Hello,

We are a crop-protection contractor and build our own field machines. Our crews spray high-wire tomatoes by hand, which is slow and leaves the undersides of the leaves dry. We want a battery-driven, air-assisted electrostatic sprayer vehicle that works a row out and back by itself. We would build 30 a year and mend them ourselves, often overnight at a grower's, so wearing parts should come from catalogues.

It runs on the growers' pipe rails: 32 mm pipes at 636 mm centres, tops 50 mm above the floor, with ends that ramp down to the concrete path. On the path one person wheels it to the next row. Rows are up to 85 m long. A tap at the path end of each row gives spray liquid at 15 bar. We need at least 4 L/min, spread over a band at least 1 m high. The top outlet must reach 2.5 m, and one person must be able to shift the band by 500 mm without tools. Working speed is 0.2 to 0.8 m/s.

Keep it within 1.0 m wide, 2.1 m long and 170 kg ready to spray, and let it pass a 2.6 m door. The system is 24 V, about 550 W nominal, to suit our chargers.

It works unattended. Whatever it touches must stop it, in either direction, even if the electronics have failed. Hands must be kept from moving parts to ISO 13857. Somebody will step on the lowest thing at the front (750 N) and haul on the handle (300 N). Everything gets wet with spray.

We aim at a works cost of 9,500 euros each and no more than 15,000 euros of tooling in all. Our workshop cuts, machines, forms, welds and paints metal. We also have regular suppliers for castings, plastics, rubber, gears, springs, electronics and surface treatment.

Regards

**Design reasoning**

## What the row asks for

The longest job is 170 m out and back, 850 s at 0.2 m/s. At 4 L/min that is 57 L. The worst loads are:
- the whole 170 kg rocking on two diagonal tyres, 834 N each
- a 750 N step on the front
- a 300 N pull on the handle
- a stop from 0.8 m/s

## Liquid, air and stopping: the choices

| Choice | Option | At the brief's limits | Result |
|---|---|---|---|
| Liquid | Tank on board | 57 kg of liquid, and 100 W to pump 4 L/min at 15 bar again | Loses on mass and power |
| | Hose dragged from a reel on the path | 85 m x 0.177 kg/m x 9.81 x 0.6 = 89 N of drag | Loses; the hose also scrapes along the row |
| | Hose reel on board | 12 kg of hose and 5.7 kg of liquid; the hose lies still | Chosen |
| Air | Fan and slot | 1.2 m x 20 mm at 15 m/s is 0.36 m³/s; at 10 m/s it needs a 190 mm square duct that telescopes | Moves more air, but too bulky |
| | Compressed-air jets | 14 mm tube up the boom, 250 W pump | Chosen |
| Stopping | Distance sensors alone | Depend on electronics | Only slow it on the outward run; all there is on the return run |
| | Long sliding bumper | Opens the contactor's coil circuit directly | Chosen for the outward run |

## Rails and concrete on one axle

Each axle end carries a rail roller and, outside it, a 260 mm tyre. The roller has a 225 mm tread between 245 mm flanges. On concrete the flanges clear the floor by 7.5 mm, less what the tyres give under load; that must be measured, and the flanges made smaller if they touch. On the rail the tyre hangs 17.5 mm below the rail's top, so it clears the floor by 32.5 mm. The 45 mm tread leaves a 32 mm pipe 6.5 mm on each side.

The bearings sit 92 mm from the middle and the tyres 390 mm. The weakest section is the keyseat that starts at 124.5 mm: 834 N x 265.5 mm / 642 mm³ = 345 MPa. Mild steel would bend, so the axles are 42CrMo4. A step on the bumper's end asks more of the front axle, beside its bearing: (834 + 750) N x 298 mm / 781 mm³ = 604 MPa. The steel must therefore be ordered quenched and tempered, to yield at 750 MPa. Fatigue at the keyseats is still to be worked out.

## Torque for travel and winding

Rolling takes about 170 x 9.81 x 0.04 = 67 N, or 7.5 N m at the roller. A second motor for the reel would need its own driver and tension control. Instead a chain from the rear axle, 40 to 30 teeth, drives the reel through a slipping clutch. Out, a freewheel lets the hose run off.

The clutch slips at 11 N m, which asks 14.7 N m of the axle. The hose's pull gives back at least 59 N x 0.1125 m = 6.6 N m. The sum is 15.6 N m.

A bought 24 V, 250 W wheelchair motor gives 0.72 N m. Through 30:1 and 26:42 teeth at 65 % that is about 22.5 N m, or 200 N at the rail. At 68 rpm the rollers run at 0.80 m/s. A tooth clutch on the axle, rated 20 N m, frees the reel except on the return run. A hand lever frees the axle from worm and brake for wheeling.

## Hose and reel

The 240 mm wide drum takes about 16 turns in each of seven layers, some 100 m of hose. A self-reversing screw lays the hose 14 mm a turn, its own diameter. An optical sensor turns the carriage back with about eight turns left, which leaves some 94 m to run out.

The hose loses about 3 bar, valves and fittings left out. The ten nozzles, 0.5 L/min each at 15 bar, then see 12 bar and give 10 x 0.5 x √(12/15) = 4.5 L/min.

## Boom, charge and air

Ten heads stand at a pitch of 300 mm on two stainless risers, five on each. A post slides 600 mm over a fixed tube. A gas spring of 105 to 130 N balances its 113 N, an index pin holds it, and two hand screws clamp it.

Only 24 V climbs the mast. A module there makes 5 kV for a ring in front of each nozzle. Each ring has its own 100 megohm, so a touched ring passes 5 kV / 100 MΩ = 50 µA. The rings stand on ribbed polypropylene pillars. Five 0.4 mm jets round each tip blow through the ring.

## Stopping from 0.8 m/s

Only the rear axle brakes. With friction 0.6 and the estimated centre of mass, that gives 1.83 m/s². The stop takes 0.8²/(2 x 1.83) + 0.8 x 0.05 s = 0.215 m.

The bumper slides 260 mm. Its limit switch opens after 20 + 34 sin 25° = 34 mm, which leaves 226 mm. The switch is in series with the stop button, so the contactor drops and the sprung brake closes without the microcontroller. An inductive sensor trips earlier, through the board. Bar and rods are S355 tube, because a step on the bar's end twists one and bends the other.

## Pieces at thirty a year

| Family | Material | Process, and what it asks |
|---|---|---|
| Frame, handle | S235 tube and sheet | Sawn, bent, laser-cut, folded, welded; sleeves where bolts cross tubes |
| Axles | 42CrMo4 | Ends turned, ground, keyseats milled; one diameter |
| Pinion, gear | C45 | Turned, hobbed, broached |
| Rollers | 11SMnPb30 hubs, 6061-T6 discs, TPU treads | Turned; discs laser-cut |
| Hood | HDPE | Rotomoulded; even 4 mm wall, 16 mm radii, openings routed |
| Battery tub | HDPE | Vacuum-formed as a pair; 5° draft |
| Reel stands; drum flanges | S235; 5052 aluminium | Laser-cut; stands folded |
| Bumper bar, rods | S355 tube | Bent, welded, zinc-plated |
| Risers, tees | 304 stainless | Sawn, turned, TIG-welded |
| Head bodies; ring holders, pillars | Acetal; PP | Turned; holders laser-cut and milled |

An injection tool for a hood 856 mm long would not fit the tooling budget. The cost aim also decides on bought motor, wheels, bearings, chains and valves, which serve overnight repair too.

## Wiring and hoses

Two 12 V, 35 Ah batteries feed a 40 A fuse and a contactor. Most leads rise in front of the reel and enter the control box through split seals. The boom's hoses hang from a stay, in loops long enough for the mast's travel. Boom, frame and hose are bonded and earthed.

## Assembly and service

1. Weld the frame; fit gears, axles and bearings.
2. Add bumper, batteries, tub and pump deck.
3. Lower in the reel between its stands; close the chains; fit the wheels.
4. Fit control box, hose guide and panels, then the hood.
5. Erect the mast and clamp on the boom.

The control panel stays on the reel stands, so the hood lifts off after two latches and two hand screws, with no cables. The mast is raised first, because its box leans over the hood. The tub's halves draw off sideways, and then the clamps come off and the batteries slide out.

## Check against the brief

| Target | Verdict |
|---|---|
| 30 a year | Met: no process needs more |
| Rails 636 mm, 32 mm pipe; concrete | Met on the level: on concrete the bumper bar's underside is 70 mm up and clears the rail tops by 70 - 50 = 20 mm; 20 mm lower it would be level with them and could rub at the rail ends. Climbing the ramps isn't shown: at rated torque 200 - 67 = 133 N are left, enough for 133 / 1,668 = 8 %; how steep are yours? |
| Wheeled by one person | To be tested: with no castor, turning skids the tyres and takes an estimated 280 N at the handle, and more once the front axle moves forward; that is heavy to repeat at every row, so a castor let down for turning must be worked out |
| Undersides of the leaves | To be tested: the heads swivel, and eight of the ten are set to spray upward |
| 85 m rows | Met: some 94 m of hose |
| 4 L/min at 15 bar | 4.5 by calculation; to be tested |
| Band 1 m; top outlet 2.5 m; shift 500 mm | Met: 1.2 m; 2.79 m; 600 mm |
| 0.2 to 0.8 m/s | 0.80 at rated torque; slow end to be tested |
| 1.0 m wide, 2.1 m long | Met as drawn: 875 and 1,838 mm; 2,088 mm with the rear bumper, to be checked once that is drawn |
| 2.6 m door | Met: about 2.31 m, mast down |
| 170 kg | Budget 135; the pieces with hose add up to an estimated 154, or 160 with liquid; the 10 kg left may not carry the rear bumper, front brake, wheel covers, hose guide's guard, trip frames and castor; these must be added up once drawn, and any excess taken off frame or batteries; to be weighed |
| 24 V, about 550 W | Met nominally: 250 + 250 + 55 W; full-load draw is (13 + 12 + 2.3) x 24 = 655 W |
| Contact stops it, both ways | Outward to be tested at the bumper's height, with 11 mm to spare; missed for what touches only boom or hood, for what lies lower than the bar, whose underside is 70 + 32.5 = 102.5 mm above the floor on the rails, and on the return run, where only an ultrasonic sensor looks back. A second bumper like the front one, but with 220 mm of travel and reaching up to the handle, must lead it, just within the length at 1,838 + 30 for its bar + 220 = 2,088 mm, and latch in for wheeling; it must let the hose through and carry that sensor, which it would otherwise blind; trip frames in the same circuit must lead hood, boom and all that hangs lower than the bar, their travel and weight to be worked out |
| ISO 13857 | Met as drawn at the hose slot: 20 mm high, 123 mm from the traverse, where 120 are asked; the slot must have no plus tolerance, as a wider one asks 850 mm; missed at the hose guide's rollers, which draw the hose in within reach and must get a guard, and at wheels and rail rollers, which turn in the open and must get covers, their gaps at floor and rail to be worked out; reach from below the hood to be tested |
| 750 N step | Some 270 of 355 MPa estimated; to be tested |
| 300 N pull | Met: 150 N x 390 mm / 798 mm³ = 73 of 235 MPa per upright, and twice that if one takes it all |
| Wet with spray | Sealed box; liquid path of stainless steel, brass and plastics; drive motor, air pump, valves, tooth clutch, warning lamp and the panels' switches, buttons, meter and charging socket have no protection class named yet and need one; to be tested |
| Wearing parts from catalogues | Met for tyres, bearings, chains, valves, nozzles and seals; missed for drive gears, roller treads, guide rollers, chain idlers, bushes and clutch linings, which are made to drawing. Stock sizes must replace all but the treads; would you keep spare treads instead? |
| 9,500 and 15,000 euros | Not costed, which must be done from suppliers' prices before release; bought drive parts, cut-and-folded sheet and two simple plastic tools serve it |

Weak spots:
- Below a friction of about 0.55, which wet rails may not give, the stop outruns what the limit switch leaves. A second sprung brake, on the front axle and with a hand release, must put all the weight to use: over the 226 - 40 = 186 mm left, 0.8² / (2 x 9.81 x 0.186) = 0.18 is then enough; the rear bumper's 220 - 34 - 40 = 146 mm ask 0.22. Both are to be tested wet.
- A step on the bumper tips the carriage onto its bar from roughly 560 N. The front axle must move forward until 750 N no longer lifts the rear; weighing will tell how far, and turning on the path gets heavier.
- The air is modest, an estimated 3 m/s at 0.4 m. If it doesn't stir the leaves in a trial, pump and jets must grow.
- At 550 W the 840 Wh last 1.5 hours at most, or six rows at 0.2 m/s. How many must one charge do?
- Leads of one kind still fit each other's sockets on the board, so they must be keyed or numbered.

I have yet to draw these changes into the model below. I won't release it without them.

design.py (build123d, millimetres) builds the pieces and their assembly, and ends with product, the parts list, where each made piece names the folder of its shop programs. Its other words: bodies: what moves as one, the first standing still; joins: how the copies of a body hold; joints: a tree, each at 0 in the pose drawn; after: joints that move first; holds_by: the pair that keeps a setting, or hand, or load; stops: copies that meet at the end of a range; couples: gears, screws, belts and cables; followers: pushed along until they touch; rolls: how it runs on the floor; springs: their two ends; cables: drawn only; order: each copy with the way it comes from, and how far; show: about six seconds of the product at work; along: threaded on before the wire is fixed; pushed: stays until it is moved on; carries: the load of its use; yearly: how many are made in a year; spec: the ratings, loads, sizes and flows of such a product; drives: what moves each axis; tools: tool points with their payload; unit: two parts of one bought reducer or screw. Part 1 of 7:

FILE: design.py
"""Air-assisted electrostatic greenhouse sprayer: a 24 V rail carriage with a hose reel under its hood and a ten-head boom on a sliding mast."""

from collections import namedtuple
from functools import cache
from math import acos, atan2, cos, degrees, hypot, pi, radians, sin, sqrt, tan

from build123d import *


# x is across, y forward from the rear axle, z up. Plates of the chassis are dimensioned from the floor under the rear axle.
X, Y, Z = Vector(1, 0, 0), Vector(0, 1, 0), Vector(0, 0, 1)
SIDES = (-1, 1)
CUT = Mode.SUBTRACT
COARSE = {3: 0.5, 4: 0.7, 5: 0.8, 6: 1, 8: 1.25, 10: 1.5, 12: 1.75, 16: 2}
CLEAR = {3: 3.4, 4: 4.5, 5: 5.5, 6: 6.6, 8: 9, 12: 12.5, 18: 18.5}
CLINCH_HOLE = {4: 5.4, 5: 6.4, 6: 8.7}
STANDOFF_HOLE = 4.2
PIPE_D, PIPE_PITCH = 13.157, 1.337  # G1/4
FINE_D, FINE_PITCH = 10, 1  # M10 x 1 of tips, cocks and elbows
PLAIN_WASHER = 1.6  # ISO 7089, M6 and M8
KEY, KEY_DEPTH, KEY_RISE = 6, 3.5, 2.8  # DIN 6885
LOW_KEY, LOW_KEY_DEPTH, LOW_KEY_RISE = 4, 2.5, 1.6  # DIN 6885 sheet 3, as in the freewheel CSK20PP
FOAM_T, FOAM_GAP = 6, 4  # pads and gasket, squeezed by a third
EDGE_BREAK = 0.3  # cut edges that a hand meets are tumbled, or on large pieces broken by mill or lathe; they are drawn square

# A turned piece along Z: outside and bore as (diameter, z where it ends) from z = start; holes as (end, diameter, depth, pitch if tapped).
Turned = namedtuple("Turned", "start outer inner holes edge", defaults=((), (), 0.5))

# Running gear
TYRE_D, TYRE_W, TYRE_X, TREAD_BLOCKS = 260, 84, 390, 30
RIM_D, RIM_W = 128, 64
AXLE_Z, WHEELBASE = TYRE_D / 2, 635
AXLE_D, AXLE_END, AXLE_PLAY = 20, 398, 0.04
AXLE_TAP = 20  # M8 in each end
SHAFT_D = AXLE_D - AXLE_PLAY  # bearings, hubs, gear and sprockets all slide on
AXLE = Turned(-AXLE_END, [(SHAFT_D, AXLE_END)], holes=[(s, 8, AXLE_TAP, COARSE[8]) for s in SIDES], edge=1)
GAUGE, TREAD_D, TREAD_W, DISC_D, DISC_T = 636, 225, 45, 245, 5  # a disc bears 750 N sideways at its rim
ROLLER_W = TREAD_W + 2 * DISC_T
ROLLER_X = (GAUGE - ROLLER_W) / 2
ROLLER_BORE, HUB_BOLT_R, HUB_BOLTS, HUB_FLANGE = 32, 29, 4, 6
TREAD_HOLE_D, TREAD_HOLE_R, TREAD_HOLES = 50, 72, 6  # lightening holes
BUSH_D = 10  # steel spacers round the bolts that pass through plastic
ROLLER_HUB = Turned(-24, [(36, -HUB_FLANGE), (76, 0), (ROLLER_BORE - 0.1, ROLLER_W - 0.5)], [(AXLE_D, ROLLER_W - 0.5)])
ROLLER_SET_Z = -15
WHEEL_HUB_D, WHEEL_SEAT = 41, ROLLER_X + ROLLER_HUB.outer[-1][1] - TYRE_X
WHEEL_SLEEVE = Turned(WHEEL_SEAT, [(26, -22), (31, -15), (26, AXLE_END - TYRE_X)], [(AXLE_D, AXLE_END - TYRE_X)], edge=0.3)
TREAD = Turned(0, [(TREAD_D, TREAD_W)], [(ROLLER_BORE, TREAD_W)], edge=1)
HOUSING_D, HOUSING_FLANGE, HOUSING_HOLE, HOUSING_BOLT_R, HOUSING_ANGLE = 90, 4, 56, 71.5 / 2, 80  # self-aligning flange unit SBPF204
INNER_RING = Turned(-5, [(28.6, -1), (34, 5), (28.6, 20)], [(AXLE_D, 20)])
BEARING_SET_Z, BEARING_SET_ANGLES = 15, (0, 120)

# Frame
RAIL, RAIL_WALL, RAIL_R = 30, 2, 3
RAIL_X, RAIL_Z, RAIL_REAR, RAIL_FRONT = 105, 295, -185, 775
RAIL_IN, RAIL_TOP, RAIL_UNDER = RAIL_X - RAIL / 2, RAIL_Z + RAIL / 2, RAIL_Z - RAIL / 2
CROSS_Y = (-165, RAIL_FRONT - RAIL / 2)
THICK, PLATE, SHEET, THIN = 6, 3, 2, 1.5
CASE_IN, CASE_TOP, CASE_FLOOR = RAIL_IN - PLATE, 305, 80
CASE_LINE = [(-145, CASE_TOP), (-145, 185), (-45, CASE_FLOOR), (168, CASE_FLOOR), (168, CASE_TOP)]
CASE_LIP = 24
LID_SCREWS = [(s * 60, y) for y in (CASE_LINE[0][0] + 15, CASE_LINE[-1][0] + 13) for s in SIDES]
NOSE_LINE = [(585, CASE_FLOOR), (675, CASE_FLOOR), (RAIL_FRONT, 215), (RAIL_FRONT, RAIL_UNDER)]
FORK_REAR = 520
FORK_WINDOW = [(548, 272, 12), (576, 186, 12), (668, 186, 12), (668, 228, 12), (740, 236, 12), (740, 272, 12)]  # for lightness
DECK_REAR, DECK_TOP, DECK_LUG = 428, CASE_TOP + SHEET, 14
DECK_SCREWS = [(s * (x - DECK_LUG), y) for x, y in ((RAIL_IN, DECK_REAR + 10), (CASE_IN, 725)) for s in SIDES]
EARTH_AT = (38, 245)  # the earth screw in the nose

# Travel drive: 30:1 worm gear motor and a spur pair, 48.5:1 in all
MODULE, PINION_TEETH, GEAR_TEETH, BACKLASH, GEAR_W = 2, 26, 42, 0.2, 20
GEAR_CENTRES, MOTOR_ANGLE, GEAR_X = MODULE * (PINION_TEETH + GEAR_TEETH) / 2, 140, -2
MOTOR_Y, MOTOR_Z = GEAR_CENTRES * cos(radians(MOTOR_ANGLE)), AXLE_Z + GEAR_CENTRES * sin(radians(MOTOR_ANGLE))
MOTOR_SHAFT, MOTOR_PILOT, MOTOR_BOLT_R, MOTOR_ANGLES = 18, 40, 30, (5, 95, 185, 275)
MOTOR_X, WORM_OFFSET = 42, 40
# The rear flange units sit on fit bolts DIN 610, in holes reamed through the welded case from a jig in the motor's pilot hole:
# the gears' centres hold to 0.35, and their backlash lasts to 0.55
FIT_D, FIT_SHANK = CLEAR[8], 8.5
DECLUTCH_X, DECLUTCH_AT, DECLUTCH_ARM, DECLUTCH_SWING = 76, (-10, 60), 35, 24  # the arm draws the dog clutch between worm wheel and output shaft
ADJUSTER_AT, ADJUSTER_H = (DECLUTCH_X, MOTOR_Y + DECLUTCH_AT[0] - DECLUTCH_ARM), 16
GEAR = Turned(0, [(MODULE * (GEAR_TEETH + 2), GEAR_W), (38, 32)], [(AXLE_D, 32)])
PINION = Turned(0, [(MODULE * (PINION_TEETH + 2), GEAR_W + 2), (34, 34)], [(MOTOR_SHAFT, 34)])
GEAR_SET_Z, PINION_SET_Z = 26, 28
SENSOR_LUG_Y, SENSOR_GAP, SENSOR_L = 72, 1, 50
HOME_AT = (-55, 110)
CASE_GROMMETS = [(x, 288) for x in (HOME_AT[0], -30, 12, MOTOR_X, 68)]  # home sensor, speed sensor, brake, motor, reel release
RELEASE_GROMMET = (100, 245)
GROMMET_HOLE = 14

# Batteries, case size U1, and their tub
BATTERY_W, BATTERY_L, BATTERY_H, BATTERY_GAP = 130, 195, 155, 60
TUB_Y, TUB_W, TUB_L, TUB_H, TUB_DRAFT, TUB_WALL = 332, 360, 290, 163, 5, 3
TUB_CORNER, TUB_FILLET, TUB_BAND, TUB_STEP, TUB_STEP_ANGLE, TUB_PLUG_AT = 35, 14, 40, 10, 16, (107, 27)
TUB_SEAM = 1  # its halves draw off sideways between the wheels
CRADLE_FLOOR, CRADLE_X, CRADLE_Y, CRADLE_EAR = RAIL_UNDER - BATTERY_H - 4, BATTERY_GAP / 2 + BATTERY_W, BATTERY_L / 2 + FOAM_T, 128
TUB_Z = CRADLE_FLOOR - SHEET - TUB_WALL
TUB_SCREWS = [(s * 146, t * 116) for s in SIDES for t in SIDES]
SPACER, SPACER_L, SPACER_R, PAD_W, BATTERY_PAD_L = 16, 160, 2, 24, 90
BATTERY_OUT, STOP_REACH = CRADLE_X + FOAM_GAP, 32
POLE_X, POLE_Y, POLE_D, POLE_H = CRADLE_X - 20, 75, 16, 13  # the poles stand outside the rails, where a battery may be 186 high
CRADLE_GROMMETS = [(s * 14, 242) for s in SIDES]  # minus and plus

# Hose reel
REEL_Y, REEL_Z, REEL_W, CORE_D, CORE_T, FLANGE_D = 263, 630, 240, 200, 1.2, 450
FLANGE_T, STANDPIPE_D, STANDPIPE_L = 3, 16, 93  # the standpipe brings the hose's tail out onto the drum; it is welded into the shaft, and pressure-tested, before the drum goes on
CORE_HOLE, OUTLET_HOLE, OUTLET_FLAT = STANDPIPE_D + 1, 8, 2
STANDPIPE = Turned(-3, [(OUTLET_HOLE - 0.1, 0), (11, 12), (STANDPIPE_D, STANDPIPE_L)], holes=[(1, FINE_D, 9, FINE_PITCH), (1, 8, STANDPIPE_L - 20, 0), (-1, 5, 26, 0)])
TIE_R, TIES = CORE_D / 2 - CORE_T - 3.5, 4
HOSE_D, HOSE_LAYERS = 14, 7
PACK_R = CORE_D / 2 + HOSE_D + (HOSE_LAYERS - 1) * 12
STAND_X, STAND_T, STAND_FOOT = 136, 2.5, 92
STAND_OUT = STAND_X + STAND_T
STAND_LINE = [(-45, RAIL_TOP), (535, RAIL_TOP), (535, 345, 20), (390, 680, 60), (390, 930, 15), (130, 930, 15), (130, 690, 60), (-45, 530, 30)]
STAND_WINDOWS = [[(175, 860, 20), (175, 700, 20), (345, 700, 20), (345, 860, 20)], [(120, 400, 15), (235, 400, 20), (235, 510, 20), (185, 510, 20)],
                 [(305, 395, 15), (355, 395, 15), (355, 550, 15), (305, 550, 15)]]
STAND_BOLT_Y = (-20, 54, 520)  # each is open to a socket from above, and its nut is clear of the tub
REEL_HUB_END = STAND_OUT + INNER_RING.start - REEL_W / 2
REEL_HUB = Turned(-20, [(36, -HUB_FLANGE), (76, 0), (33.9, 12), (27, REEL_HUB_END)], [(AXLE_D, REEL_HUB_END)])
REEL_SET_Z, REEL_KEY_X = 7, 114
SHAFT_LEFT, OUTLET_X, SHAFT_FLAT = -186, -88, 1
ANCHOR_EAR, ANCHOR_W, ANCHOR_BORE, ANCHOR_GRIP = 17, 20, 13, 12  # a quarter turn from the elbow a saddle squeezes the hose onto the drum
ANCHOR_X = [OUTLET_X + s * ANCHOR_EAR for s in SIDES]
HOSE_END_X = 30  # the sensor sees the bare drum here when eight turns, 5.6 m, are left
DRAG_AT = (REEL_Y, REEL_Z - 212)
STAY_Y, SWIVEL_X, STAY_BOLTS = REEL_Y + 68, SHAFT_LEFT - 18, [(REEL_Y + 86, REEL_Z + s * 11) for s in SIDES]
HOSE_RUNS, HOSE_BRACKET_Y = [(-162, 374), (-178, 352)], 177  # outside the left stand, to the valve panel and back
HOSE_BRACKET_BOLTS = [(HOSE_BRACKET_Y + 20, z) for _, z in HOSE_RUNS]
TIE_BAR_Y, TIE_BAR_Z, TIE_BAR_H = 497, 672, 30  # holds the cables off the reel
TIE_BAR_BOLTS = [(y, TIE_BAR_Z) for y in (352, 378)]

# Chains 06B and the reel's clutches
CHAIN_PITCH, SPROCKET_T, TOOTH_RISE, CHAIN_H, CHAIN_W = 9.525, 5, 2.5, 8.2, 10.4
AXLE_SPROCKET, CLUTCH_SPROCKET, SHAFT_SPROCKET, SCREW_SPROCKET = 40, 30, 15, 30
CLUTCH_X, CLUTCH_NECK, CLUTCH_FACE, CLUTCH_L, CLUTCH_BORE, LINING_T, LINING_D = 161, 35, 16, 42, 15, 3, 60
FREEWHEEL_D, FREEWHEEL_W = 47, 14
CLUTCH_RECESS, CLUTCH_FLOAT = FREEWHEEL_W + 1, 0.3  # the hub floats between the shaft's shoulder and the washer on its end
SHAFT_SHOULDER, SHAFT_RIGHT = CLUTCH_X + CLUTCH_RECESS, CLUTCH_X + CLUTCH_L + CLUTCH_FLOAT
REEL_SHAFT = Turned(SHAFT_LEFT, [(SHAFT_D, SHAFT_SHOULDER), (CLUTCH_BORE - 0.2, SHAFT_RIGHT)], holes=[(-1, PIPE_D, 12, PIPE_PITCH), (-1, 8.5, 104, 0), (1, 8, AXLE_TAP, COARSE[8])])
CLUTCH_HUB = Turned(0, [(66, CLUTCH_FACE), (CLUTCH_NECK, CLUTCH_L)], [(FREEWHEEL_D - 0.02, FREEWHEEL_W), (30, CLUTCH_RECESS), (CLUTCH_BORE, CLUTCH_L)], edge=1)
CLUTCH_THREAD, CLUTCH_PITCH, CLUTCH_FLATS, FLATS_FROM, SPRING_PACK = 12, 1.5, 32, 26, 3.2
CLUTCH_BUSH_D, CLUTCH_BUSH_L = 41, SPROCKET_T + 1.5 * LINING_T  # sprocket and linings ride on the bush, which stays free of the springs' force as the linings wear
CLUTCH_BUSH = Turned(0, [(CLUTCH_BUSH_D - 0.05, CLUTCH_BUSH_L)], [(CLUTCH_NECK + 0.1, CLUTCH_BUSH_L)], edge=0.3)
RING_KEYWAY, RING_KEY_DEPTH, RING_SCREW = 3, 1.5, 4  # in the freewheel's outer ring
CHAIN_X, WIND_CHAIN_X = CLUTCH_X + CLUTCH_FACE + LINING_T + SPROCKET_T / 2, -166.5
REEL_LINKS, WIND_LINKS = 154, 82
IDLER_D, IDLER_SLEEVE, IDLER_TRAVEL, REEL_IDLER_L, WIND_IDLER_L = 28, 12, (-22, 7), 15, 35
REEL_IDLER, WIND_IDLER = (Turned(0.3, [(IDLER_D, length - 0.3)], [(IDLER_SLEEVE + 0.2, length - 0.3)]) for length in (REEL_IDLER_L, WIND_IDLER_L))
GUARD_R, GUARD_X, GUARD_W, GUARD_SCREWS = 73, 172, 25, [(88, 0), (135, 0), (235, 25), (480, 22)]  # screws: along and across the chain
GUARD_BACK, GUARD_FOLD = GUARD_X + SHEET, (-9, 151)
WIND_GUARD_R, WIND_GUARD_W, WIND_GUARD_SCREWS = 58, 45, [(70, 8), (215, 8)]
GUARD_POST, WIND_GUARD_POST = (Turned(0, [(10, length)], holes=[(s, 5, 10, COARSE[5]) for s in SIDES]) for length in (GUARD_BACK - PLATE - STAND_OUT, WIND_GUARD_W))
# The reel release, a tooth clutch between the rear axle and its sprocket, is open without current. The board closes it for the return run only, as far as the home mark.
# Its sizes go outward from the sprocket's middle
RELEASE_D, RELEASE_PILOT, RELEASE_BOLT_R, RELEASE_SET_Z, RELEASE_KEY_Z, RELEASE_STAY, RELEASE_TAB = 70, 36, 23.5, -62, -48, 50, (-39, -36)
RELEASE_RIB, RELEASE_PLAY = (-12, -6), 0.2
RELEASE_ROTOR = Turned(-67, [(40, -56), (30, -32), (RELEASE_D, -24), (28, RELEASE_RIB[0]), (32, RELEASE_RIB[1]), (28, 3)], [(AXLE_D, 3)], edge=0.3)
RELEASE_COIL = Turned(-55.95, [(RELEASE_D + 4, -32.05)], [(30.1, -32.05)])
RELEASE_FLANGE = Turned(-24, [(RELEASE_D, -14), (58, -SPROCKET_T / 2), (RELEASE_PILOT - 0.05, 3)], [(28.1, RELEASE_RIB[0] - RELEASE_PLAY), (32.1, RELEASE_RIB[1] + RELEASE_PLAY), (28.1, 3)], edge=0.3)

# Level-wind
WIND_Y, WIND_Z, WIND_D, WIND_LEAD, WIND_HALF_TURNS, JOURNAL = 19, 490, 24, 28, 16, 12
WIND_STROKE = WIND_HALF_TURNS * WIND_LEAD / 2
WIND_END, BLADE_W, BLADE_TIP = -182, 4, 1
HELIX_ANGLE = degrees(atan2(WIND_LEAD, pi * (WIND_D - 3)))
TRAVERSE = WIND_STROKE / 2 - 1.75  # here the point of the pawl's blade meets the returning flank, and swings over
GUIDE_ROD_DROP, EYE_DROP, EYE_D, EYE_MOUTH = 40, 80, 22, 26
CARRIAGE_W, CARRIAGE_T, CARRIAGE_TOP, CARRIAGE_UNDER = 28, 40, 25, 100
BUSH_FACE, BUSH_BOLT_R = (WIND_STROKE + CARRIAGE_W) / 2 + 2, 20
WIND_BUSH = Turned(BUSH_FACE - STAND_OUT, [(27.9, 0), (54, 4)], [(JOURNAL, 4)])
GUIDE_ROD = Turned(0, [(12, 2 * STAND_X)], holes=[(s, 6, 14, COARSE[6]) for s in SIDES])
PAWL_D, PAWL_TOP, PAWL_SCREWS, PAWL_SCREW_DEPTH = 14, CARRIAGE_TOP - 0.2, [(0, s * 14) for s in SIDES], 10
EYE_BORE = Turned(-CARRIAGE_T / 2, [], [(EYE_D, CARRIAGE_T / 2)], edge=(EYE_MOUTH - EYE_D) / 2)
CARRIAGE_BORES = [(WIND_D + 0.2, 0), (GUIDE_ROD.outer[0][0] + 0.2, -GUIDE_ROD_DROP)]

# Inner guard behind the hood's window: its slot keeps fingers 120 from the level-wind, as ISO 13857 asks
SCREEN_X, SCREEN_Y, SCREEN_HEEL, SCREEN_Z, SCREEN_SCREWS = 92, -124, -48, (RAIL_TOP + 6, 600), [(-31, z) for z in (335, 420)]
HOSE_SLOT_X, HOSE_SLOT_Z, HOSE_SLOT_H = 78, 375, 20
CLIP_AT, CLIP_REACH, CLIP_R = (-74, 429), 18, 8
SCREEN_GROMMETS = [(36, 540), (36, 490), (DECLUTCH_X, 350)]  # spray switch, charging socket, and the neutral cable under the hose's sweep

# Hose guide
GUIDE_IN, GUIDE_REAR, GUIDE_FRONT, GUIDE_TOP, GUIDE_FLOOR = 82, -250, -150, 388, RAIL_TOP + SHEET
GUIDE_ROLLER_D, GUIDE_PIN_D = 24, 10
LONG_ROLLER_Y, LONG_ROLLER_Z, SIDE_ROLLER_X, SIDE_ROLLER_Y = -230, (328, 368), 62, -194
BRIDGE_W, BRIDGE_LIP, BRIDGE_SCREW_Z, GUIDE_BOLT_X = 28, 12, (338, 366), 40
LONG_ROLLER = Turned(1, [(GUIDE_ROLLER_D, 2 * GUIDE_IN - 1)], [(GUIDE_PIN_D + 0.2, 2 * GUIDE_IN - 1)], edge=1)
SIDE_ROLLER = Turned(0.5, [(GUIDE_ROLLER_D, GUIDE_TOP - GUIDE_FLOOR - 0.5)], [(GUIDE_PIN_D + 0.2, GUIDE_TOP - GUIDE_FLOOR - 0.5)], edge=1)
LONG_PIN = Turned(0, [(GUIDE_PIN_D, 2 * GUIDE_IN)], holes=[(s, 5, 10, COARSE[5]) for s in SIDES])
SIDE_PIN = Turned(0, [(GUIDE_PIN_D, GUIDE_TOP - GUIDE_FLOOR)], holes=[(s, 5, 10, COARSE[5]) for s in SIDES])
STOPPER_AT = Vector(-42, -262, 348)

# Handle and valve panel
UPRIGHT_D, UPRIGHT_Y, UPRIGHT_FOOT, UPRIGHT_R, HANDLE_WALL = 25.4, -300, -125, 50, 2
LOOP_D, LOOP_Z, LOOP_W, LOOP_DEPTH, LOOP_R, LOOP_GAP = 22, 685, 324, 132, 44, 0.5
UPRIGHT_TOP = LOOP_Z - 5
PANEL_BOLT_Z = (590, 510)
CRUSH_D = 16  # sleeves round the bolts that pass through the frame's tubes, chamfered for a weld that is dressed flush
CRUSH_SLEEVE = Turned(-RAIL / 2, [(CRUSH_D, RAIL / 2)], holes=[(1, CLEAR[8], RAIL, 0)], edge=1.8)
UPRIGHT_SLEEVE = Turned(-UPRIGHT_D / 2, [(BUSH_D, UPRIGHT_D / 2)], holes=[(1, CLEAR[6], UPRIGHT_D, 0)])
TAB_W, TAB_H = 24, 60
VALVE_PANEL_AT, VALVE_PANEL_TILT, VALVE_PANEL_H = (0, -322, 620), 15, 132
VALVE_PANEL_X = RAIL_X - UPRIGHT_D / 2
GAUGE_AT, COCK_AT, SPRAY_SWITCH_AT = (-26, -36), (0, -100), (42, -84)
CHARGE_AT = (-100, -20)  # on the right cheek
VALVE_PANEL_DEPTH, TOP_SCREW_AT = 38, (GAUGE_AT[0], -29)
STRAINER_AT, STRAINER_X, STRAINER_EAR = (-228, 514), 75, 10  # behind the valve panel, outside the hood
STRAINER_BOLTS = [(STRAINER_AT[0] + s * STRAINER_EAR, STRAINER_AT[1]) for s in SIDES]
LEVER_AT, LEVER_BOLTS, LEVER_BASE_T, LEVER_CRANK, LEVER_FOOT, LEVER_SWING = (-256, 575), [(-4, -24), (10, -24)], 14, 18, 35, 48  # neutral lever

# Hood
HOOD_X, HOOD_END_X, HOOD_TOP_X, HOOD_R, HOOD_WALL = 225, 178, 123, 16, 4
HOOD_REAR, HOOD_FRONT, HOOD_Z, HOOD_FRONT_Z, HOOD_TOP = -156, 700, 304, 345, 1084
KNEE_Z, DESK_ANGLE, DESK_L, SHOULDER_Z, SHOULDER_Y = 660, 47, 205, 800, (-26, 580)
HOOD_SIDE = [(HOOD_REAR, HOOD_Z), (0, HOOD_Z), (SHOULDER_Y[1], HOOD_FRONT_Z), (HOOD_FRONT, HOOD_FRONT_Z), (HOOD_FRONT, 684), (296, HOOD_TOP), (62, HOOD_TOP),
             (HOOD_REAR + DESK_L * cos(radians(DESK_ANGLE)), KNEE_Z + DESK_L * sin(radians(DESK_ANGLE))), (HOOD_REAR, KNEE_Z)]
HOOD_END = [(HOOD_X, HOOD_Z - 10), (HOOD_X, SHOULDER_Z), (HOOD_TOP_X, HOOD_TOP + 2)]
HOOD_PLAN = [(HOOD_END_X, HOOD_REAR - 4), (HOOD_X, SHOULDER_Y[0]), (HOOD_X, SHOULDER_Y[1]), (HOOD_END_X, HOOD_FRONT + 10)]
HOOD_MOUTH = [(180, -128, 12), (218, -22, 12), (218, 577, 12), (168, HOOD_FRONT - HOOD_WALL + 0.5, 12)]  # underside
WINDOW_X, WINDOW_TOP, WINDOW_R, WINDOW_DEPTH = 128, 586, 25, 32
LATCH_X, LATCH_SCREW_Z, SEAT_Y, SEAT_LIP = 146, (378, 398), (-162, -130), 286
HOOD_SCREW_Z = 385  # two hand screws in front
DESK_AT, OPENING_W, OPENING_H, OPENING_R = 90, 232, 126, 12
PANEL_H, CHEEK_L, CHEEK_BOLTS = 150, 212, [(12, -190), (60, -198)]  # the panel stays on the chassis under the hood's opening
STOP_AT, START_AT, METER_AT, KNOB_AT, MAIN_SWITCH_AT = (18, 24), (86, -8), (-62, 24), [(-96, -20), (-44, -20)], (38, -30)
BUTTON_HOLE, METER_HOLE, KNOB_HOLE, SWITCH_HOLE = 22.3, 30.5, 10.3, 12.3
TICK_R, TICK_L, TICK_ANGLES = 16.5, 4, range(15, 166, 25)  # the speed setters' scales

# Control box above the reel
BOX_REAR, BOX_FRONT, BOX_Z, BOX_H = 130, 370, 865, 100
BOX_Y, BOX_L, BOX_FLOOR = (BOX_REAR + BOX_FRONT) / 2, BOX_FRONT - BOX_REAR, BOX_Z + THIN
BOX_BOLTS = [(BOX_Y + s * 90, 905) for s in SIDES]
BOX_LID_X, BOX_LID_DROP, CORNER_GAP = 90, 10, 0.3
BOARD_W, BOARD_L, BOARD_T, BOARD_AT, BOARD_Z = 124, 96, 1.6, (-66, 225), BOX_Z + 10
BOARD_HOLES = [(s * (BOARD_W / 2 - 5), t * (BOARD_L / 2 - 5)) for s in SIDES for t in SIDES]
PLUG_PITCH, FRONT_PITCH, PLUG_EDGE, PLUG_H = 12, 11, 6, 7
FRONT_PLUGS = ("home", "speed", "bumper", "left ahead", "right ahead", "left valve", "high voltage", "right valve", "brake")
REAR_PLUGS = ("out speed", "meter", "back speed", "stop", "main", "behind", "spray", "start")
SIDE_PLUGS = ("relay", "driver", "contactor", "hose end", "release", "supply")
PLUGS = {**{n: ((k - 4) * FRONT_PITCH, BOARD_L / 2 - PLUG_EDGE) for k, n in enumerate(FRONT_PLUGS)},
         **{n: ((k - 3.5) * PLUG_PITCH, PLUG_EDGE - BOARD_L / 2) for k, n in enumerate(REAR_PLUGS)},
         **{n: (BOARD_W / 2 - PLUG_EDGE, (k - 2.5) * PLUG_PITCH) for k, n in enumerate(SIDE_PLUGS)}}
DRIVER_AT, CONTACTOR_AT, RELAY_AT, FUSE_BLOCK_AT, MINUS_BAR_AT = (36, 225), (100, 270), (100, 180), (50, 332), (0, 332)
DRIVER_EARS, CONTACTOR_EARS, RELAY_EARS = [(0, -62), (0, 62)], [(0, -36), (0, 36)], [(0, -24), (0, 24)]
ENTRY_Z, ENTRY_X, ENTRY_SLOT, ENTRY_T, ENTRY_SQUEEZED = 922, 122, 14, 4, 3.4
SEAL_X, SEAL_H, SEAL_SCREWS = ENTRY_X + 8, 23, [(x, s * 16) for s in SIDES for x in (-114, -38, 38, 114)]
FRONT_ENTRIES = {**{n: (BOARD_AT[0] + PLUGS[n][0], 4) for n in FRONT_PLUGS}, "pump minus": (-6, 5), "minus": (10, 6), "hose end": (HOSE_END_X, 4), "motor": (48, 8), "release": (CASE_GROMMETS[4][0], 4),
                 "bumper switch": (79, 4), "plus": (90, 6), "pump": (112, 5)}
REAR_ENTRIES = {**{n: (BOARD_AT[0] + PLUGS[n][0], 4) for n in REAR_PLUGS}, "charge minus": (2, 4), "charge": (74, 4)}

# Air pump, valves and main fuse on the deck
PUMP_Y, MOUNT_H, PUMP_FOOT = 622, 20, 3
PUMP_MOUNTS = [(s * 66, t * 62) for s in SIDES for t in SIDES]
MANIFOLD_W, MANIFOLD_L, MANIFOLD_H, MANIFOLD_Y, GALLERY_Y, VALVE_X = 120, 40, 25, 460, 2, 40
MANIFOLD_BOLTS = [(s * 14, -13) for s in SIDES]
MANIFOLD_Z = DECK_TOP + MANIFOLD_H / 2
FEED_HOLE_AT = (MANIFOLD_Y + GALLERY_Y, 343)
FUSE_AT, FUSE_EARS = (74, 490), [(0, -36), (0, 36)]
DECK_CABLE_HOLE = (-12, 718)
HOSE_STAY_X, HOSE_STAY_Z, HOSE_EYE_Y, HOSE_EYES, CABLE_EYE = 72, 600, 790, (-4, VALVE_X, 62), 18  # the boom's hoses hang from this stay

# Bumper: as wide as the tyres, and 52 above the rails; on concrete it still clears their tops by 20
BUMPER_Y, BUMPER_Z, BUMPER_W, BUMPER_STROKE = 1380, 85, 850, 260  # the stroke outlasts a stop from full speed; pressed right in, the bar still leads the boom
BUMPER_D, BUMPER_WALL, ROD_WALL, BUMPER_R = 30, 2, 2.5, 60  # bar and rods bear a step on the bar's end
ROD_X, ROD_Z, ROD_KNEE = 122, 95, BUMPER_Y - 60  # the rods run back under the front axle and the tub
COLLAR_D, COLLAR_W, COLLAR_PIN = 45, 16, 8  # DIN 705 B
BLOCK_Y, BLOCK_L, BLOCK_T, BLOCK_H, BLOCK_BORE, BLOCK_SCREW_Z = 575, 55, 20, 60, BUMPER_D + 0.5, 22
BLOCK_SCREWS = [(BLOCK_Y, ROD_Z + s * BLOCK_SCREW_Z) for s in SIDES]
ROD_TAIL, CAP_T = BLOCK_Y - BLOCK_T / 2 - 12, 4  # the tail stays in its guide while the buffer gives
YOKE_Y, YOKE_Z, YOKE_EAR, YOKE_HOLE, YOKE_SCREW_R, KEY_HOLE = 1010, (ROD_Z - 44, 272), 40, COLLAR_D + 2, 33, 12  # collar, buffer and spring pass through the bush's hole
YOKE_FRONT, YOKE_FLANGE, YOKE_WAIST, YOKE_ARCH = YOKE_Y + PLATE, 8, 165, 218
HORN_ROOT, HORN_TIP = (745, 182), 50
HORN_WINDOW = [(790, 240, 12), (790, 187, 12), (890, 137, 12), (890, 172, 12)]  # for lightness
YOKE_BUSH = Turned(-18, [(YOKE_HOLE - 0.2, 0), (80, YOKE_FLANGE)], [(BLOCK_BORE, YOKE_FLANGE)], edge=1)
RETURN_BUFFER_D, RETURN_BUFFER_L = 44, 40  # between rear collar and bush; it catches the bar when that is let go and springs back
RETURN_BUFFER_Y = YOKE_FRONT + YOKE_BUSH.start - RETURN_BUFFER_L
COLLAR_Y = (RETURN_BUFFER_Y - COLLAR_W / 2, YOKE_FRONT + YOKE_FLANGE + BUMPER_STROKE + COLLAR_W / 2)  # a stop on each side of the bush; the rear one is the spring's seat
SPRING_Y, SPRING_D, SPRING_WIRE, SPRING_FREE, SPRING_COILS = BLOCK_Y + BLOCK_T / 2, 35.5, 2.1, 495, 28
SPRING_L = COLLAR_Y[0] - COLLAR_W / 2 - SPRING_Y
BUMPER_SENSOR_Y, BUMPER_SENSOR_GAP = COLLAR_Y[0] + 6, 1.5  # it sees the right collar only while the bar is out, so a broken lead stops the drive too
# The right rod's tail forces a limit switch open and holds it so for the rest of the stroke; the switch has the compact case 30 x 16, and sits on two M4 studs 20 apart
TRIP_W, TRIP_T, TRIP_TOP, TRIP_HEAD, TRIP_STUD_D, TRIP_STUD_L, TRIP_STUDS = 30, 16, 60, 22, 4, 30, [(s * 10, 20) for s in SIDES]
TRIP_ARM, TRIP_ROLLER, TRIP_SWING, TRIP_GAP = 34, 16, 70, 20
TRIP_AT = (ROD_TAIL - CAP_T - TRIP_GAP - TRIP_ROLLER / 2, ROD_Z + 43)
AHEAD_AT, AHEAD_L, AHEAD_OUT = [(s * 64, 250) for s in SIDES], 60, 20  # two ultrasonic sensors in the yoke; their fans pass over the bar, are as wide as it 1 m further on, and keep off the crop rows
BEHIND_AT = (10, 450)  # a third in the inner guard looks back under the valve panel, past strainer and uprights

# Mast
MAST_Y, MAST_RANGE = 875, (-200, 400)
SOCKET_D, SOCKET_Z, SOCKET_H, SOCKET_FLOOR, SOCKET_SET_Z = 38, 215, 110, 8, (35, 85)
SPIGOT_D, SPIGOT_WALL, SPIGOT_TOP, SLOT_W = 25, 3, 1330, 6
POST_D, POST_WALL, POST_TOP = 34, 2, 1600
POST_BORE = POST_D - 2 * POST_WALL
SLEEVE_D, SLEEVE_Z, SLEEVE_H, SLEEVE_SEAT, STOP_PIN_Z, CLAMP_Z, CLAMP_ANGLES = 46, 548, 90, 80, 22, 56, (45, 135)
SOCKET_SCREW, BUFFER_H, GLIDER_PIN, GLIDER_PIN_Z = 6, 20, 4, -10
SPIGOT_Z, POST_Z = SOCKET_Z + SOCKET_FLOOR, SLEEVE_Z + SLEEVE_SEAT
SOCKET, SOCKET_BORE = Turned(0, [(SOCKET_D, SOCKET_H)], holes=[(-1, 10, SOCKET_FLOOR + 2, 0)], edge=1), SPIGOT_D + 0.2
SLEEVE = Turned(0, [(SLEEVE_D, SLEEVE_H)], [(POST_BORE, SLEEVE_SEAT), (POST_D + 0.2, SLEEVE_H)])
LINER, LINER_HOLE = Turned(-3, [(38, 0), (POST_BORE - 0.05, 40)], [(SPIGOT_D + 0.3, 40)]), 8.2
# A gas spring inside the mast pushes with 105 N at the top and 130 N at the bottom against the boom's 113 N
GAS_D, GAS_L, GAS_ROD_D, GAS_ROD_L, GAS_STUD, GAS_EYE, GAS_PIN = 18, 680, 8, 685, (6, 8), 16, 6
POST_COLLAR_D, POST_COLLAR_WALL, POST_COLLAR_H = 42.4, 4, 36  # pipe DN 32, under the upper bracket
GLIDER = Turned(-20, [(SPIGOT_D - 2 * SPIGOT_WALL - 0.4, 0), (POST_BORE - 0.3, 14)], [(GAS_ROD_D + 0.5, 14)], edge=1)
GAS_SEAT_D, GAS_SEAT_WALL, GAS_SEAT_L = 18, 3, SPIGOT_TOP + GLIDER.start - 0.5 - GAS_L - SPIGOT_Z  # a tube holds the gas spring up under the glider
INDEX_PITCH, INDEX_HOLE, INDEX_STROKE, INDEX_THREAD = 50, 6.5, 6, (12, 1.5)  # the index pin carries the mast while the clamp screws are loose
HV_BOX_AT, HV_BOX_TILT, HV_BOX_W, HV_BOX_L, HV_BOX_H, VISOR = (0, 810, 1360), 30, 90, 320, 85, 36
HV_SIDE_H, HV_SCREWS, HV_KNOB_AT, LAMP_AT = 46, [(50, 36), (270, 36)], (175, 60), (-12, 42)
HV_SKIRT_Z, VISOR_LIP = HV_SCREWS[0][1] - 8, 14
HV_GLANDS, HV_PAD_BOLTS = [(-24, 128), (24, 128), (0, 148)], [(s * 22, a) for s in SIDES for a in (25, 80)]
HV_MODULE_AT, HV_MODULE_SCREWS = (0, 240), [(s * 26, k * 60) for s in SIDES for k in (-1, 0, 1)]
HV_MODULE_W, HV_MODULE_L = 64, 136

# Boom
BOOM_Y, BRACKET_Z, BAR_W, BAR_H, BAR_T = 995, (1278, 1578), 170, 30, 14
TUBE_D, TUBE_WALL, RISER_X, AIR_X, BAR_BOLT_X = 14, 1.5, 55, -16, (-74, -36, 36, 74)
BRACKET_REACH, BRACKET_RISE = BOOM_Y - MAST_Y - BAR_T, 18
GAS_PIN_Z = BRACKET_Z[1] + BRACKET_RISE - PLATE - POST_COLLAR_H / 2
HEAD_PITCH, HEADS = 300, 5
HEAD_Z = [1190 + k * HEAD_PITCH for k in range(HEADS)]
AIR_Z = [z - HEAD_PITCH / 2 for z in HEAD_Z]
HEAD_RISE, HEAD_YAW = {-1: (0, 25, 35, 35, 45), 1: (0, 20, 30, 30, 65)}, 12  # the heads are turned off the boom's plane, so that their cones clear it
RISER_Z, AIR_RISER_Z, LEAD_TUBE_Z = (980, HEAD_Z[-1] + 22), (900, AIR_Z[-1] + 22), (800, 2300)
PORT, LEAD_D, LEAD_SEAT = 5, 2.5, 12.4
SPLITTER_Y, SPLITTER_W, SPLITTER_L, SPLITTER_EAR = 942, 36, 44, 29  # under the lower bracket
TEE_D, TEE_FACE, AIR_TEE_FACE, WASHER_T, WAVE_GAP, HEAD_FLATS = 20, 32, 12, 4, 0.7, 18
HEAD_OFFSET, BARREL_END = TEE_FACE + HEAD_FLATS / 2, TEE_FACE + HEAD_FLATS + WAVE_GAP
STUD_D, STUD_END, STUD_THREAD, TEE_HOLE, HEAD_PORT = 8, 63, 10.5, TUBE_D + 0.1, 2.5
# A head swivels on its tee's stepped barrel between O-rings 11 x 1.5 and 9 x 1.5, and is held by a wave spring; the nut seats on the barrel's end.
# The small ring passes the feed hole clear of the wall, and each ring enters its seat through a cone of 30 degrees
HEAD_HOLE, HEAD_SEAT, HEAD_STEP, HEAD_MOUTH, LEAD_IN = 14, 12, 3, 15.2, 30
BARREL_D, BARREL_NOSE, GROOVE_W, GROOVE_DEPTH, SEAL_Z = HEAD_HOLE - 0.1, HEAD_SEAT - 0.1, 2, 1.15, (HEAD_OFFSET - 5.5, HEAD_OFFSET + 6)
BARREL = [run for d, z, end in zip((BARREL_D, BARREL_NOSE), SEAL_Z, (HEAD_OFFSET - 2, BARREL_END)) for run in ((d, z - GROOVE_W / 2), (d - 2 * GROOVE_DEPTH, z + GROOVE_W / 2), (d, end))]
TEE_BACK, TEE_BORE = 10, 8  # the passage is drilled from the back and shut there by a welded plug; the stud is solid
TEE = Turned(-TEE_BACK, [(TEE_D, TEE_FACE), *BARREL, (STUD_D, STUD_END)], holes=[(-1, TEE_BORE, TEE_BACK + TEE_FACE - 6, 0), (-1, PORT, TEE_BACK + HEAD_OFFSET + 2, 0)], edge=0.7)
TEE_PLUG = Turned(-2.5, [(TEE_BORE - 0.1, 0), (11, 3)])
AIR_TEE = Turned(-TEE_BACK, [(TEE_D, AIR_TEE_FACE), (8.4, 14), (FINE_D, 24)], holes=[(1, 4, 24, 0)], edge=0.7)
TUBE_PLUG = Turned(-6, [(TUBE_D - 2 * TUBE_WALL - 0.1, 0), (TUBE_D, 3)])
TUBE_TAIL = Turned(-6, [(TUBE_D - 2 * TUBE_WALL - 0.1, 0), (TUBE_D, 6), (6.4, 14), (7.2, 17), (6.4, 22), (7.2, 27)], [(4, 27)], edge=0.3)
HEAD_D, HEAD_NOSE, HEAD_FLAT_END, TIP_SHANK = 28, 60, 13, 20
HEAD_BODY = Turned(-15, [(HEAD_D, HEAD_NOSE)], holes=[(1, FINE_D, TIP_SHANK + 2, FINE_PITCH), (1, 5, HEAD_NOSE - 3, 0)], edge=1)
O_RING, O_RING_SEAT = 1.5, (13.5, 1.2)  # 10 x 1.5, squeezed by a fifth
HOLDER_Z, HOLDER_T, TIP_END, TIP_THREAD, TIP_FLANGE = HEAD_NOSE + 7, 10, 90, 14, 30
# The ring's holder is also the head's air shroud: a gallery in its back, shut by a gasket on the tip's flange, feeds a circle of jets
# that blow along the tip's axis, between the spray and the ring
JET_D, JET_R, JETS, SHROUD_R, SHROUD_W, SHROUD_DEPTH, SHROUD_PORT_X = 0.4, 12, 5, 11, 3, 7.5, 20
SHROUD_GASKET, SHROUD_GAP = 1, 0.8  # squeezed by a fifth
HOLDER_FACE = HOLDER_Z + SHROUD_GAP + HOLDER_T

BARB_THREAD, BARB_DEPTH, BARB_SHANK, BARB_REACH, BARB_BORE, AIR_TUBE_D = 5, 6, 5, 10, 1.8, 4  # M5 barbs for tube 4 x 2.5
PILLAR_X, PILLAR_D, SHED_D = -32, 10, 22  # the ribbed pillar stands above the tip, out of its drip: 80 of creepage and 16 of air from ring to earth
PILLAR = Turned(-HOLDER_T, [(PILLAR_D, 0), (SHED_D, 2), *[run for z in (5.5, 10, 14.5) for run in ((PILLAR_D, z), (SHED_D, z + 1.5))], (PILLAR_D, 31)], edge=0.3)
RING_R, RING_WIRE, RING_Z, RING_BEND, RING_ARC, RING_STEM, RING_THREAD = 16, 3, 104, 4.5, 315, 44, 18
RING_NECK = sqrt((RING_R + RING_BEND) ** 2 - RING_BEND ** 2)  # where the stem bends into the ring
RING_TURN = degrees(atan2(RING_NECK, RING_BEND))
COCK_L, COCK_SOCKET, AIR_BLOCK_W, AIR_BLOCK_H, AIR_BLOCK_L = 26, 13, 20, 30, 36
AIR_NOZZLE = Turned(-11.5, [(8, -2.5), (6.2, 0), (13, 8), (8, 22)], holes=[(-1, 3, 30.5, 0), (1, JET_D, 3, 0)], edge=0.8)


# Features that the pieces share


def on(point, way=Z, across=None):
    """A place whose z axis points that way."""
    return Location(Plane(origin=point, z_dir=way, x_dir=across))


def polar(r, angles):
    return [(r * cos(radians(a)), r * sin(radians(a))) for a in angles]


def evenly(count, first=0):
    return [first + k * 360 / count for k in range(count)]


def both_sides(half):
    """An outline from its right half."""
    return [*half, *[(-p[0], *p[1:]) for p in reversed(half)]]


def oblong(x0, y0, x1, y1, r=0):
    return [(x0, y0, r), (x1, y0, r), (x1, y1, r), (x0, y1, r)]


def rounding(before, corner, after, r):
    """Start, middle and end of the arc that rounds a corner."""
    u, v = (before - corner).normalized(), (after - corner).normalized()
    half = radians(u.get_angle(v)) / 2
    return corner + u * (r / tan(half)), corner + (u + v).normalized() * (r / sin(half) - r), corner + v * (r / tan(half))


def line_through(points, radii, closed=False):
    """Straights and arcs through corner points."""
    arcs = [rounding(points[k - 1], p, points[(k + 1) % len(points)], r) if r else (p, None, p) for k, (p, r) in enumerate(zip(points, radii))]
    edges = []
    for k, (start, middle, end) in enumerate(arcs):
        if middle is not None:
            edges.append(Edge.make_three_point_arc(start, middle, end))
        following = arcs[(k + 1) % len(arcs)][0]
        if (closed or k + 1 < len(arcs)) and (following - end).length > 1e-6:
            edges.append(Edge.make_line(end, following))
    return Wire(edges)


def sketch(corners):
    """A face from corners (x, y) or (x, y, radius)."""
    return Face(line_through([Vector(*c[:2]) for c in corners], [c[2] if len(c) > 2 else 0 for c in corners], closed=True))


def prism(plane, corners, start, end, mode=Mode.ADD):
    extrude(plane.offset(start) * sketch(corners), amount=end - start, dir=plane.z_dir, mode=mode)


def block(x0, x1, y0, y1, z0, z1, r=0, mode=Mode.ADD):
    prism(Plane.XY, oblong(x0, y0, x1, y1, r), z0, z1, mode)


def rounds(plane, d, centres, start, end, mode=Mode.ADD):
    with Locations(*[plane.location * Pos(u, v, (start + end) / 2) for u, v in centres]):
        Cylinder(d / 2, abs(end - start), mode=mode)


def holes(plane, d, centres, start=-1500, end=1500):
    rounds(plane, d, centres, start, end, CUT)


def disc(d, z0, z1, mode=Mode.ADD):
    rounds(Plane.XY, d, [(0, 0)], z0, z1, mode)


def hexagon(across, z0, z1, mode=Mode.ADD):
    prism(Plane.XY, polar(across / 2 / cos(radians(30)), evenly(6)), z0, z1, mode)


def spun(corners, at=Location(), mode=Mode.ADD):
    """A half section (r, z) revolved about the z axis of that place."""
    revolve(at * (Plane.XZ * sketch(corners)), Axis(at), mode=mode)


def core_drill(d, pitch):
    return round(d - pitch, 1)


def drilled(at, d, depth, pitch=0):
    """A blind hole into the face at that place, with its point; if tapped, the core hole goes three pitches deeper."""
    r, deep = (core_drill(d, pitch) / 2, depth + 3 * pitch) if pitch else (d / 2, depth)
    mouth = [(0, 2), (d / 2, 2), *([(d / 2, -depth), (r, -depth)] if pitch else [])]
    spun([*mouth, (r, -deep), (0, -deep - r * tan(radians(31)))], at, CUT)


def contour(piece, inside=False):
    """The outside or the bore of a turned piece as points (r, z). Edges are chamfered, except beside grooves."""
    runs, sense = (piece.inner, -1) if inside else (piece.outer, 1)
    sizes, ends, points = [-1e3, *[sense * d for d, _ in runs], -1e3], [piece.start, *[z for _, z in runs]], []
    for k, (d, _) in enumerate(runs, 1):
        for z, way, beyond in ((ends[k - 1], 1, sizes[:k][::-1]), (ends[k], -1, sizes[k + 1:])):
            groove = len(beyond) > 1 and beyond[0] < beyond[1] and beyond[0] < sizes[k]
            c = 0 if groove else min(piece.edge, (sizes[k] - beyond[0]) / 4)
            points += [(d / 2 - sense * c, z), (d / 2, z + way * c)][::way] if c > 0.1 else [(d / 2, z)]
    return points


def turn(piece):
    """Revolves a turned piece and drills its ends."""
    end = piece.outer[-1][1]
    spun([*contour(piece), *(reversed(contour(piece, True)) if piece.inner else [(0, end), (0, piece.start)])])
    for side, d, depth, pitch in piece.holes:
        drilled(on((0, 0, end if side > 0 else piece.start), Z * side), d, depth, pitch)


def bend_radius(t):
    return t


def corner_relief(t):
    return bend_radius(t) + t + 1


def fold(plane, line, t, start, end):
    """Sheet bent along a line in that plane and extruded; the metal lies to the left of the line."""
    points = [Vector(*p) for p in line]
    ways = [(b - a).normalized() for a, b in zip(points, points[1:])]
    near, far = [], []
    for p, u, v in zip(points, [ways[0], *ways], [*ways, ways[-1]]):
        turning, r = u.cross(v).Z, bend_radius(t)
        q = p + Z.cross(u + v) * (t / (1 + u.dot(v)))
        radii = (0, 0) if abs(turning) < 1e-9 else (r + t, r) if turning > 0 else (r, r + t)
        near.append((p.X, p.Y, radii[0]))
        far.append((q.X, q.Y, radii[1]))
    prism(plane, near + far[::-1], start, end)


def tray(x, y0, y1, side_h, end_h, t):
    """An open box folded from one blank, with relieved corners."""
    relief = corner_relief(t)
    fold(Plane.XZ, [(-x, side_h), (-x, 0), (x, 0), (x, side_h)], t, relief - y1, -y0 - relief)
    fold(Plane.YZ, [(y0, end_h), (y0, 0), (y1, 0), (y1, end_h)], t, relief - x, x - relief)


def bent(corners, r, d, wall=0):
    """Rod or tube bent through corner points."""
    path = line_through([Vector(p) for p in corners], [0, *[r] * (len(corners) - 2), 0])
    start = Plane(origin=corners[0], z_dir=Vector(corners[1]) - Vector(corners[0]))
    sweep(Face(Wire.make_circle(d / 2, start), [Wire.make_circle(d / 2 - wall, start)] if wall else []), path)


def square_tube(plane, size, wall, r, start, end):
    prism(plane, oblong(-size / 2, -size / 2, size / 2, size / 2, r), start, end)
    prism(plane, oblong(wall - size / 2, wall - size / 2, size / 2 - wall, size / 2 - wall, max(r - wall, 0)), start, end, CUT)


def keyway(bore, rise=KEY_RISE):
    """A hub's keyway, toward +x."""
    block(0, bore / 2 + rise, -KEY / 2, KEY / 2, -100, 100, mode=CUT)


def keyseats(d, seats, depth=KEY_DEPTH):
    """Seats (z, length) in a shaft along z, toward +x."""
    for z, length in seats:
        prism(Plane.YZ, oblong(-KEY / 2, z - length / 2, KEY / 2, z + length / 2, KEY / 2), d / 2 - depth, d, CUT)


def set_screw_hole(z, d=6):
    """Tapped from the bore toward -y."""
    holes(Plane.XZ, d, [(0, z)], 0, 60)


def shifted(at, points):
    return [(at[0] + u, at[1] + v) for u, v in points]


def pitch_radius(teeth):
    return CHAIN_PITCH / 2 / sin(pi / teeth)


def heading(a, b):
    return degrees(atan2(b[1] - a[1], b[0] - a[0]))


def strand(a, a_r, b, b_r):
    """The outward normal, as an angle, of a strand that runs clockwise from a wheel at a (y, z) to one at b. A wheel outside the loop has a negative radius."""
    return heading(a, b) + degrees(acos((a_r - b_r) / hypot(b[0] - a[0], b[1] - a[1])))


# A chain's wheels in clockwise order, each (centre, radius), and the outward normal of its lower strand.
Chain = namedtuple("Chain", "first second idler normal")


def chain(a, a_teeth, b, b_teeth, links):
    """An idler on the middle of the lower strand, which in the reel's chain is slack while the hose winds in, takes up what the links have to spare."""
    a_r, b_r, idler_r, span = pitch_radius(a_teeth), pitch_radius(b_teeth), (IDLER_D + CHAIN_H) / 2, hypot(b[0] - a[0], b[1] - a[1])
    spare = (links - (a_teeth + b_teeth) / 2) * CHAIN_PITCH - 2 * span - (a_r - b_r) ** 2 / span
    normal = strand(b, b_r, a, a_r)
    idler, = shifted(((a[0] + b[0]) / 2, (a[1] + b[1]) / 2), polar((a_r + b_r) / 2 + idler_r - sqrt(spare * span / 2), [normal]))
    return Chain((a, a_r), (b, b_r), (idler, -idler_r), normal)


def beside(run, points):
    """Points given along and across a chain, from its first wheel."""
    return shifted(run.first[0], [tuple(Vector(p).rotate(Axis.Z, heading(run.first[0], run.second[0])))[:2] for p in points])


REEL_CHAIN = chain((0, AXLE_Z), AXLE_SPROCKET, (REEL_Y, REEL_Z), CLUTCH_SPROCKET, REEL_LINKS)
WIND_CHAIN = chain((WIND_Y, WIND_Z), SCREW_SPROCKET, (REEL_Y, REEL_Z), SHAFT_SPROCKET, WIND_LINKS)
GUARD_HOLES, WIND_GUARD_HOLES = beside(REEL_CHAIN, GUARD_SCREWS), beside(WIND_CHAIN, WIND_GUARD_SCREWS)
ROLLER_KEYS, RIM_KEYS = ([(s * x, 40) for s in SIDES] for x in (GAUGE / 2 - 10, AXLE_END - 26))
DRIVE_KEYS = [(GEAR_X - 16, 20), (CHAIN_X + RELEASE_KEY_Z, 20)]
RELEASE_HOLES = polar(RELEASE_BOLT_R, evenly(3))
MOTOR_HOLES, FIT_HOLES = shifted((MOTOR_Y, MOTOR_Z), polar(MOTOR_BOLT_R, MOTOR_ANGLES)), shifted((0, AXLE_Z), polar(HOUSING_BOLT_R, evenly(3, HOUSING_ANGLE)))
REEL_KEYS, CLUTCH_KEY = [(s * REEL_KEY_X, 20) for s in SIDES], (CLUTCH_X + FREEWHEEL_W / 2 - 1, 14)
SHAFT_FLATS = [(WIND_CHAIN_X - 8.5, 8, SHAFT_FLAT), (OUTLET_X, 20, OUTLET_FLAT)]
SLOT_Z = [SLEEVE_Z + STOP_PIN_Z + travel - SPIGOT_Z for travel in (MAST_RANGE[0] - BUFFER_H / 2, MAST_RANGE[1])]
INDEX_Z = [SLEEVE_Z + STOP_PIN_Z + travel - SPIGOT_Z for travel in range(MAST_RANGE[0], MAST_RANGE[1] + 1, INDEX_PITCH)]
TUB_PLUG = on((TUB_PLUG_AT[0], TUB_L / 2 + TUB_PLUG_AT[1] * tan(radians(TUB_DRAFT)), TUB_PLUG_AT[1]), Y.rotate(Axis.X, -TUB_DRAFT), X)
DESK = Pos(0, HOOD_REAR, KNEE_Z) * Rot(DESK_ANGLE, 0, 0) * Pos(0, DESK_AT, 0)
PANEL = DESK * Pos(0, 0, -HOOD_WALL - FOAM_GAP)
CONSOLE_BOLTS = [tuple((PANEL * Pos(0, v, w)).position)[1:] for v, w in CHEEK_BOLTS]
VALVE_PANEL = Pos(VALVE_PANEL_AT) * Rot(90 - VALVE_PANEL_TILT, 0, 0)
HV_BOX = Pos(HV_BOX_AT) * Rot(-HV_BOX_TILT, 0, 0) * Rot(0, 0, 180)


# Frame


def make_rail():
    with BuildPart() as p:
        square_tube(Plane.XZ, RAIL, RAIL_WALL, RAIL_R, -RAIL_FRONT, -RAIL_REAR)
        holes(Plane.XY, CRUSH_D + 0.1, [(0, y) for y in STAND_BOLT_Y])
    return p.part


def make_rail_sleeve():
    with BuildPart() as p:
        turn(CRUSH_SLEEVE)
    return p.part


def make_cross_member():
    with BuildPart() as p:
        square_tube(Plane.YZ, RAIL, RAIL_WALL, RAIL_R, -RAIL_IN, RAIL_IN)
    return p.part


def make_rear_member():
    with BuildPart() as p:
        add(make_cross_member())
        holes(Plane.XY, CRUSH_D + 0.1, [(s * GUIDE_BOLT_X, 0) for s in SIDES])
    return p.part


def housing_holes(centre):
    holes(Plane.YZ, HOUSING_HOLE, [centre])
    holes(Plane.YZ, CLEAR[8], shifted(centre, polar(HOUSING_BOLT_R, evenly(3, HOUSING_ANGLE))))


def make_case_side():
    with BuildPart() as p:
        prism(Plane.YZ, [(*c, 4) for c in CASE_LINE], 0, PLATE)
        housing_holes((0, AXLE_Z))
    return p.part


def make_motor_side():
    with BuildPart() as p:
        add(make_case_side())
        holes(Plane.YZ, MOTOR_PILOT + 0.2, [(MOTOR_Y, MOTOR_Z)])
        holes(Plane.YZ, CLEAR[6], MOTOR_HOLES)
        holes(Plane.YZ, GROMMET_HOLE, [RELEASE_GROMMET])
    return p.part


def make_case_wrap():
    rear, front = CASE_LINE[0][0], CASE_LINE[-1][0]
    with BuildPart() as p:
        fold(Plane.YZ, [(rear + CASE_LIP, CASE_TOP), *CASE_LINE[:-1], (front, CASE_TOP - SHEET), (front + CASE_LIP, CASE_TOP - SHEET)], SHEET, -CASE_IN, CASE_IN)
        holes(Plane.XY, CLINCH_HOLE[5], LID_SCREWS, RAIL_Z, RAIL_TOP)
        holes(Plane.XY, CLEAR[12], [HOME_AT], 0, AXLE_Z)
        holes(Plane.XZ, GROMMET_HOLE, CASE_GROMMETS, -front - 1, SHEET + 1 - front)
    return p.part


def make_case_lid():
    with BuildPart() as p:
        block(-RAIL_IN + 1, RAIL_IN - 1, CASE_LINE[0][0], CASE_LINE[-1][0] + CASE_LIP, 0, THIN, 5)
        holes(Plane.XY, CLEAR[5], LID_SCREWS)
        holes(Plane.XY, CLINCH_HOLE[6], [ADJUSTER_AT])
    return p.part


def make_sensor_lug():
    rise = AXLE_Z - CASE_FLOOR - SHEET
    with BuildPart() as p:
        prism(Plane.XZ, both_sides([(16, 0), (16, rise + 16, 8)]), 0, PLATE)
        holes(Plane.XZ, CLEAR[12], [(0, rise)])
    return p.part


def make_fork_side():
    notch, back, pad, sole = RAIL_FRONT - RAIL, TRIP_AT[0] - TRIP_W / 2 - 3, TRIP_AT[1] + TRIP_STUDS[0][1], ROD_Z - BLOCK_H / 2 - 3
    heel = [(BLOCK_Y, pad + 22), (back, pad + 22, 6), (back, pad - 12, 6), (ROD_TAIL, pad - 22, 6), (ROD_TAIL, sole, 6), (2 * BLOCK_Y - ROD_TAIL, sole, 6), (NOSE_LINE[0][0] + 15, ROD_Z - 10)]
    with BuildPart() as p:
        prism(Plane.YZ, [(FORK_REAR, CASE_TOP), (FORK_REAR, RAIL_UNDER, 10), *[(*c, 6) for c in NOSE_LINE[:-1]], NOSE_LINE[-1], (notch, RAIL_UNDER), (notch, CASE_TOP)], 0, PLATE)
        prism(Plane.YZ, [HORN_ROOT, (YOKE_Y - RETURN_BUFFER_L, ROD_Z - HORN_TIP / 2), *[(YOKE_Y, ROD_Z + s * HORN_TIP / 2) for s in SIDES], NOSE_LINE[-1]], 0, PLATE)  # the horn that carries the bumper's yoke
        prism(Plane.YZ, heel, 0, PLATE)  # the heel that carries the rod's guide and the limit switch
        for window in (FORK_WINDOW, HORN_WINDOW):
            prism(Plane.YZ, window, 0, PLATE, CUT)
        housing_holes((WHEELBASE, AXLE_Z))
        holes(Plane.YZ, CLINCH_HOLE[6], BLOCK_SCREWS)
        holes(Plane.YZ, TRIP_STUD_D, shifted(TRIP_AT, TRIP_STUDS))
        holes(Plane.YZ, CLEAR[12], [(BUMPER_SENSOR_Y, ROD_Z)])
    return p.part
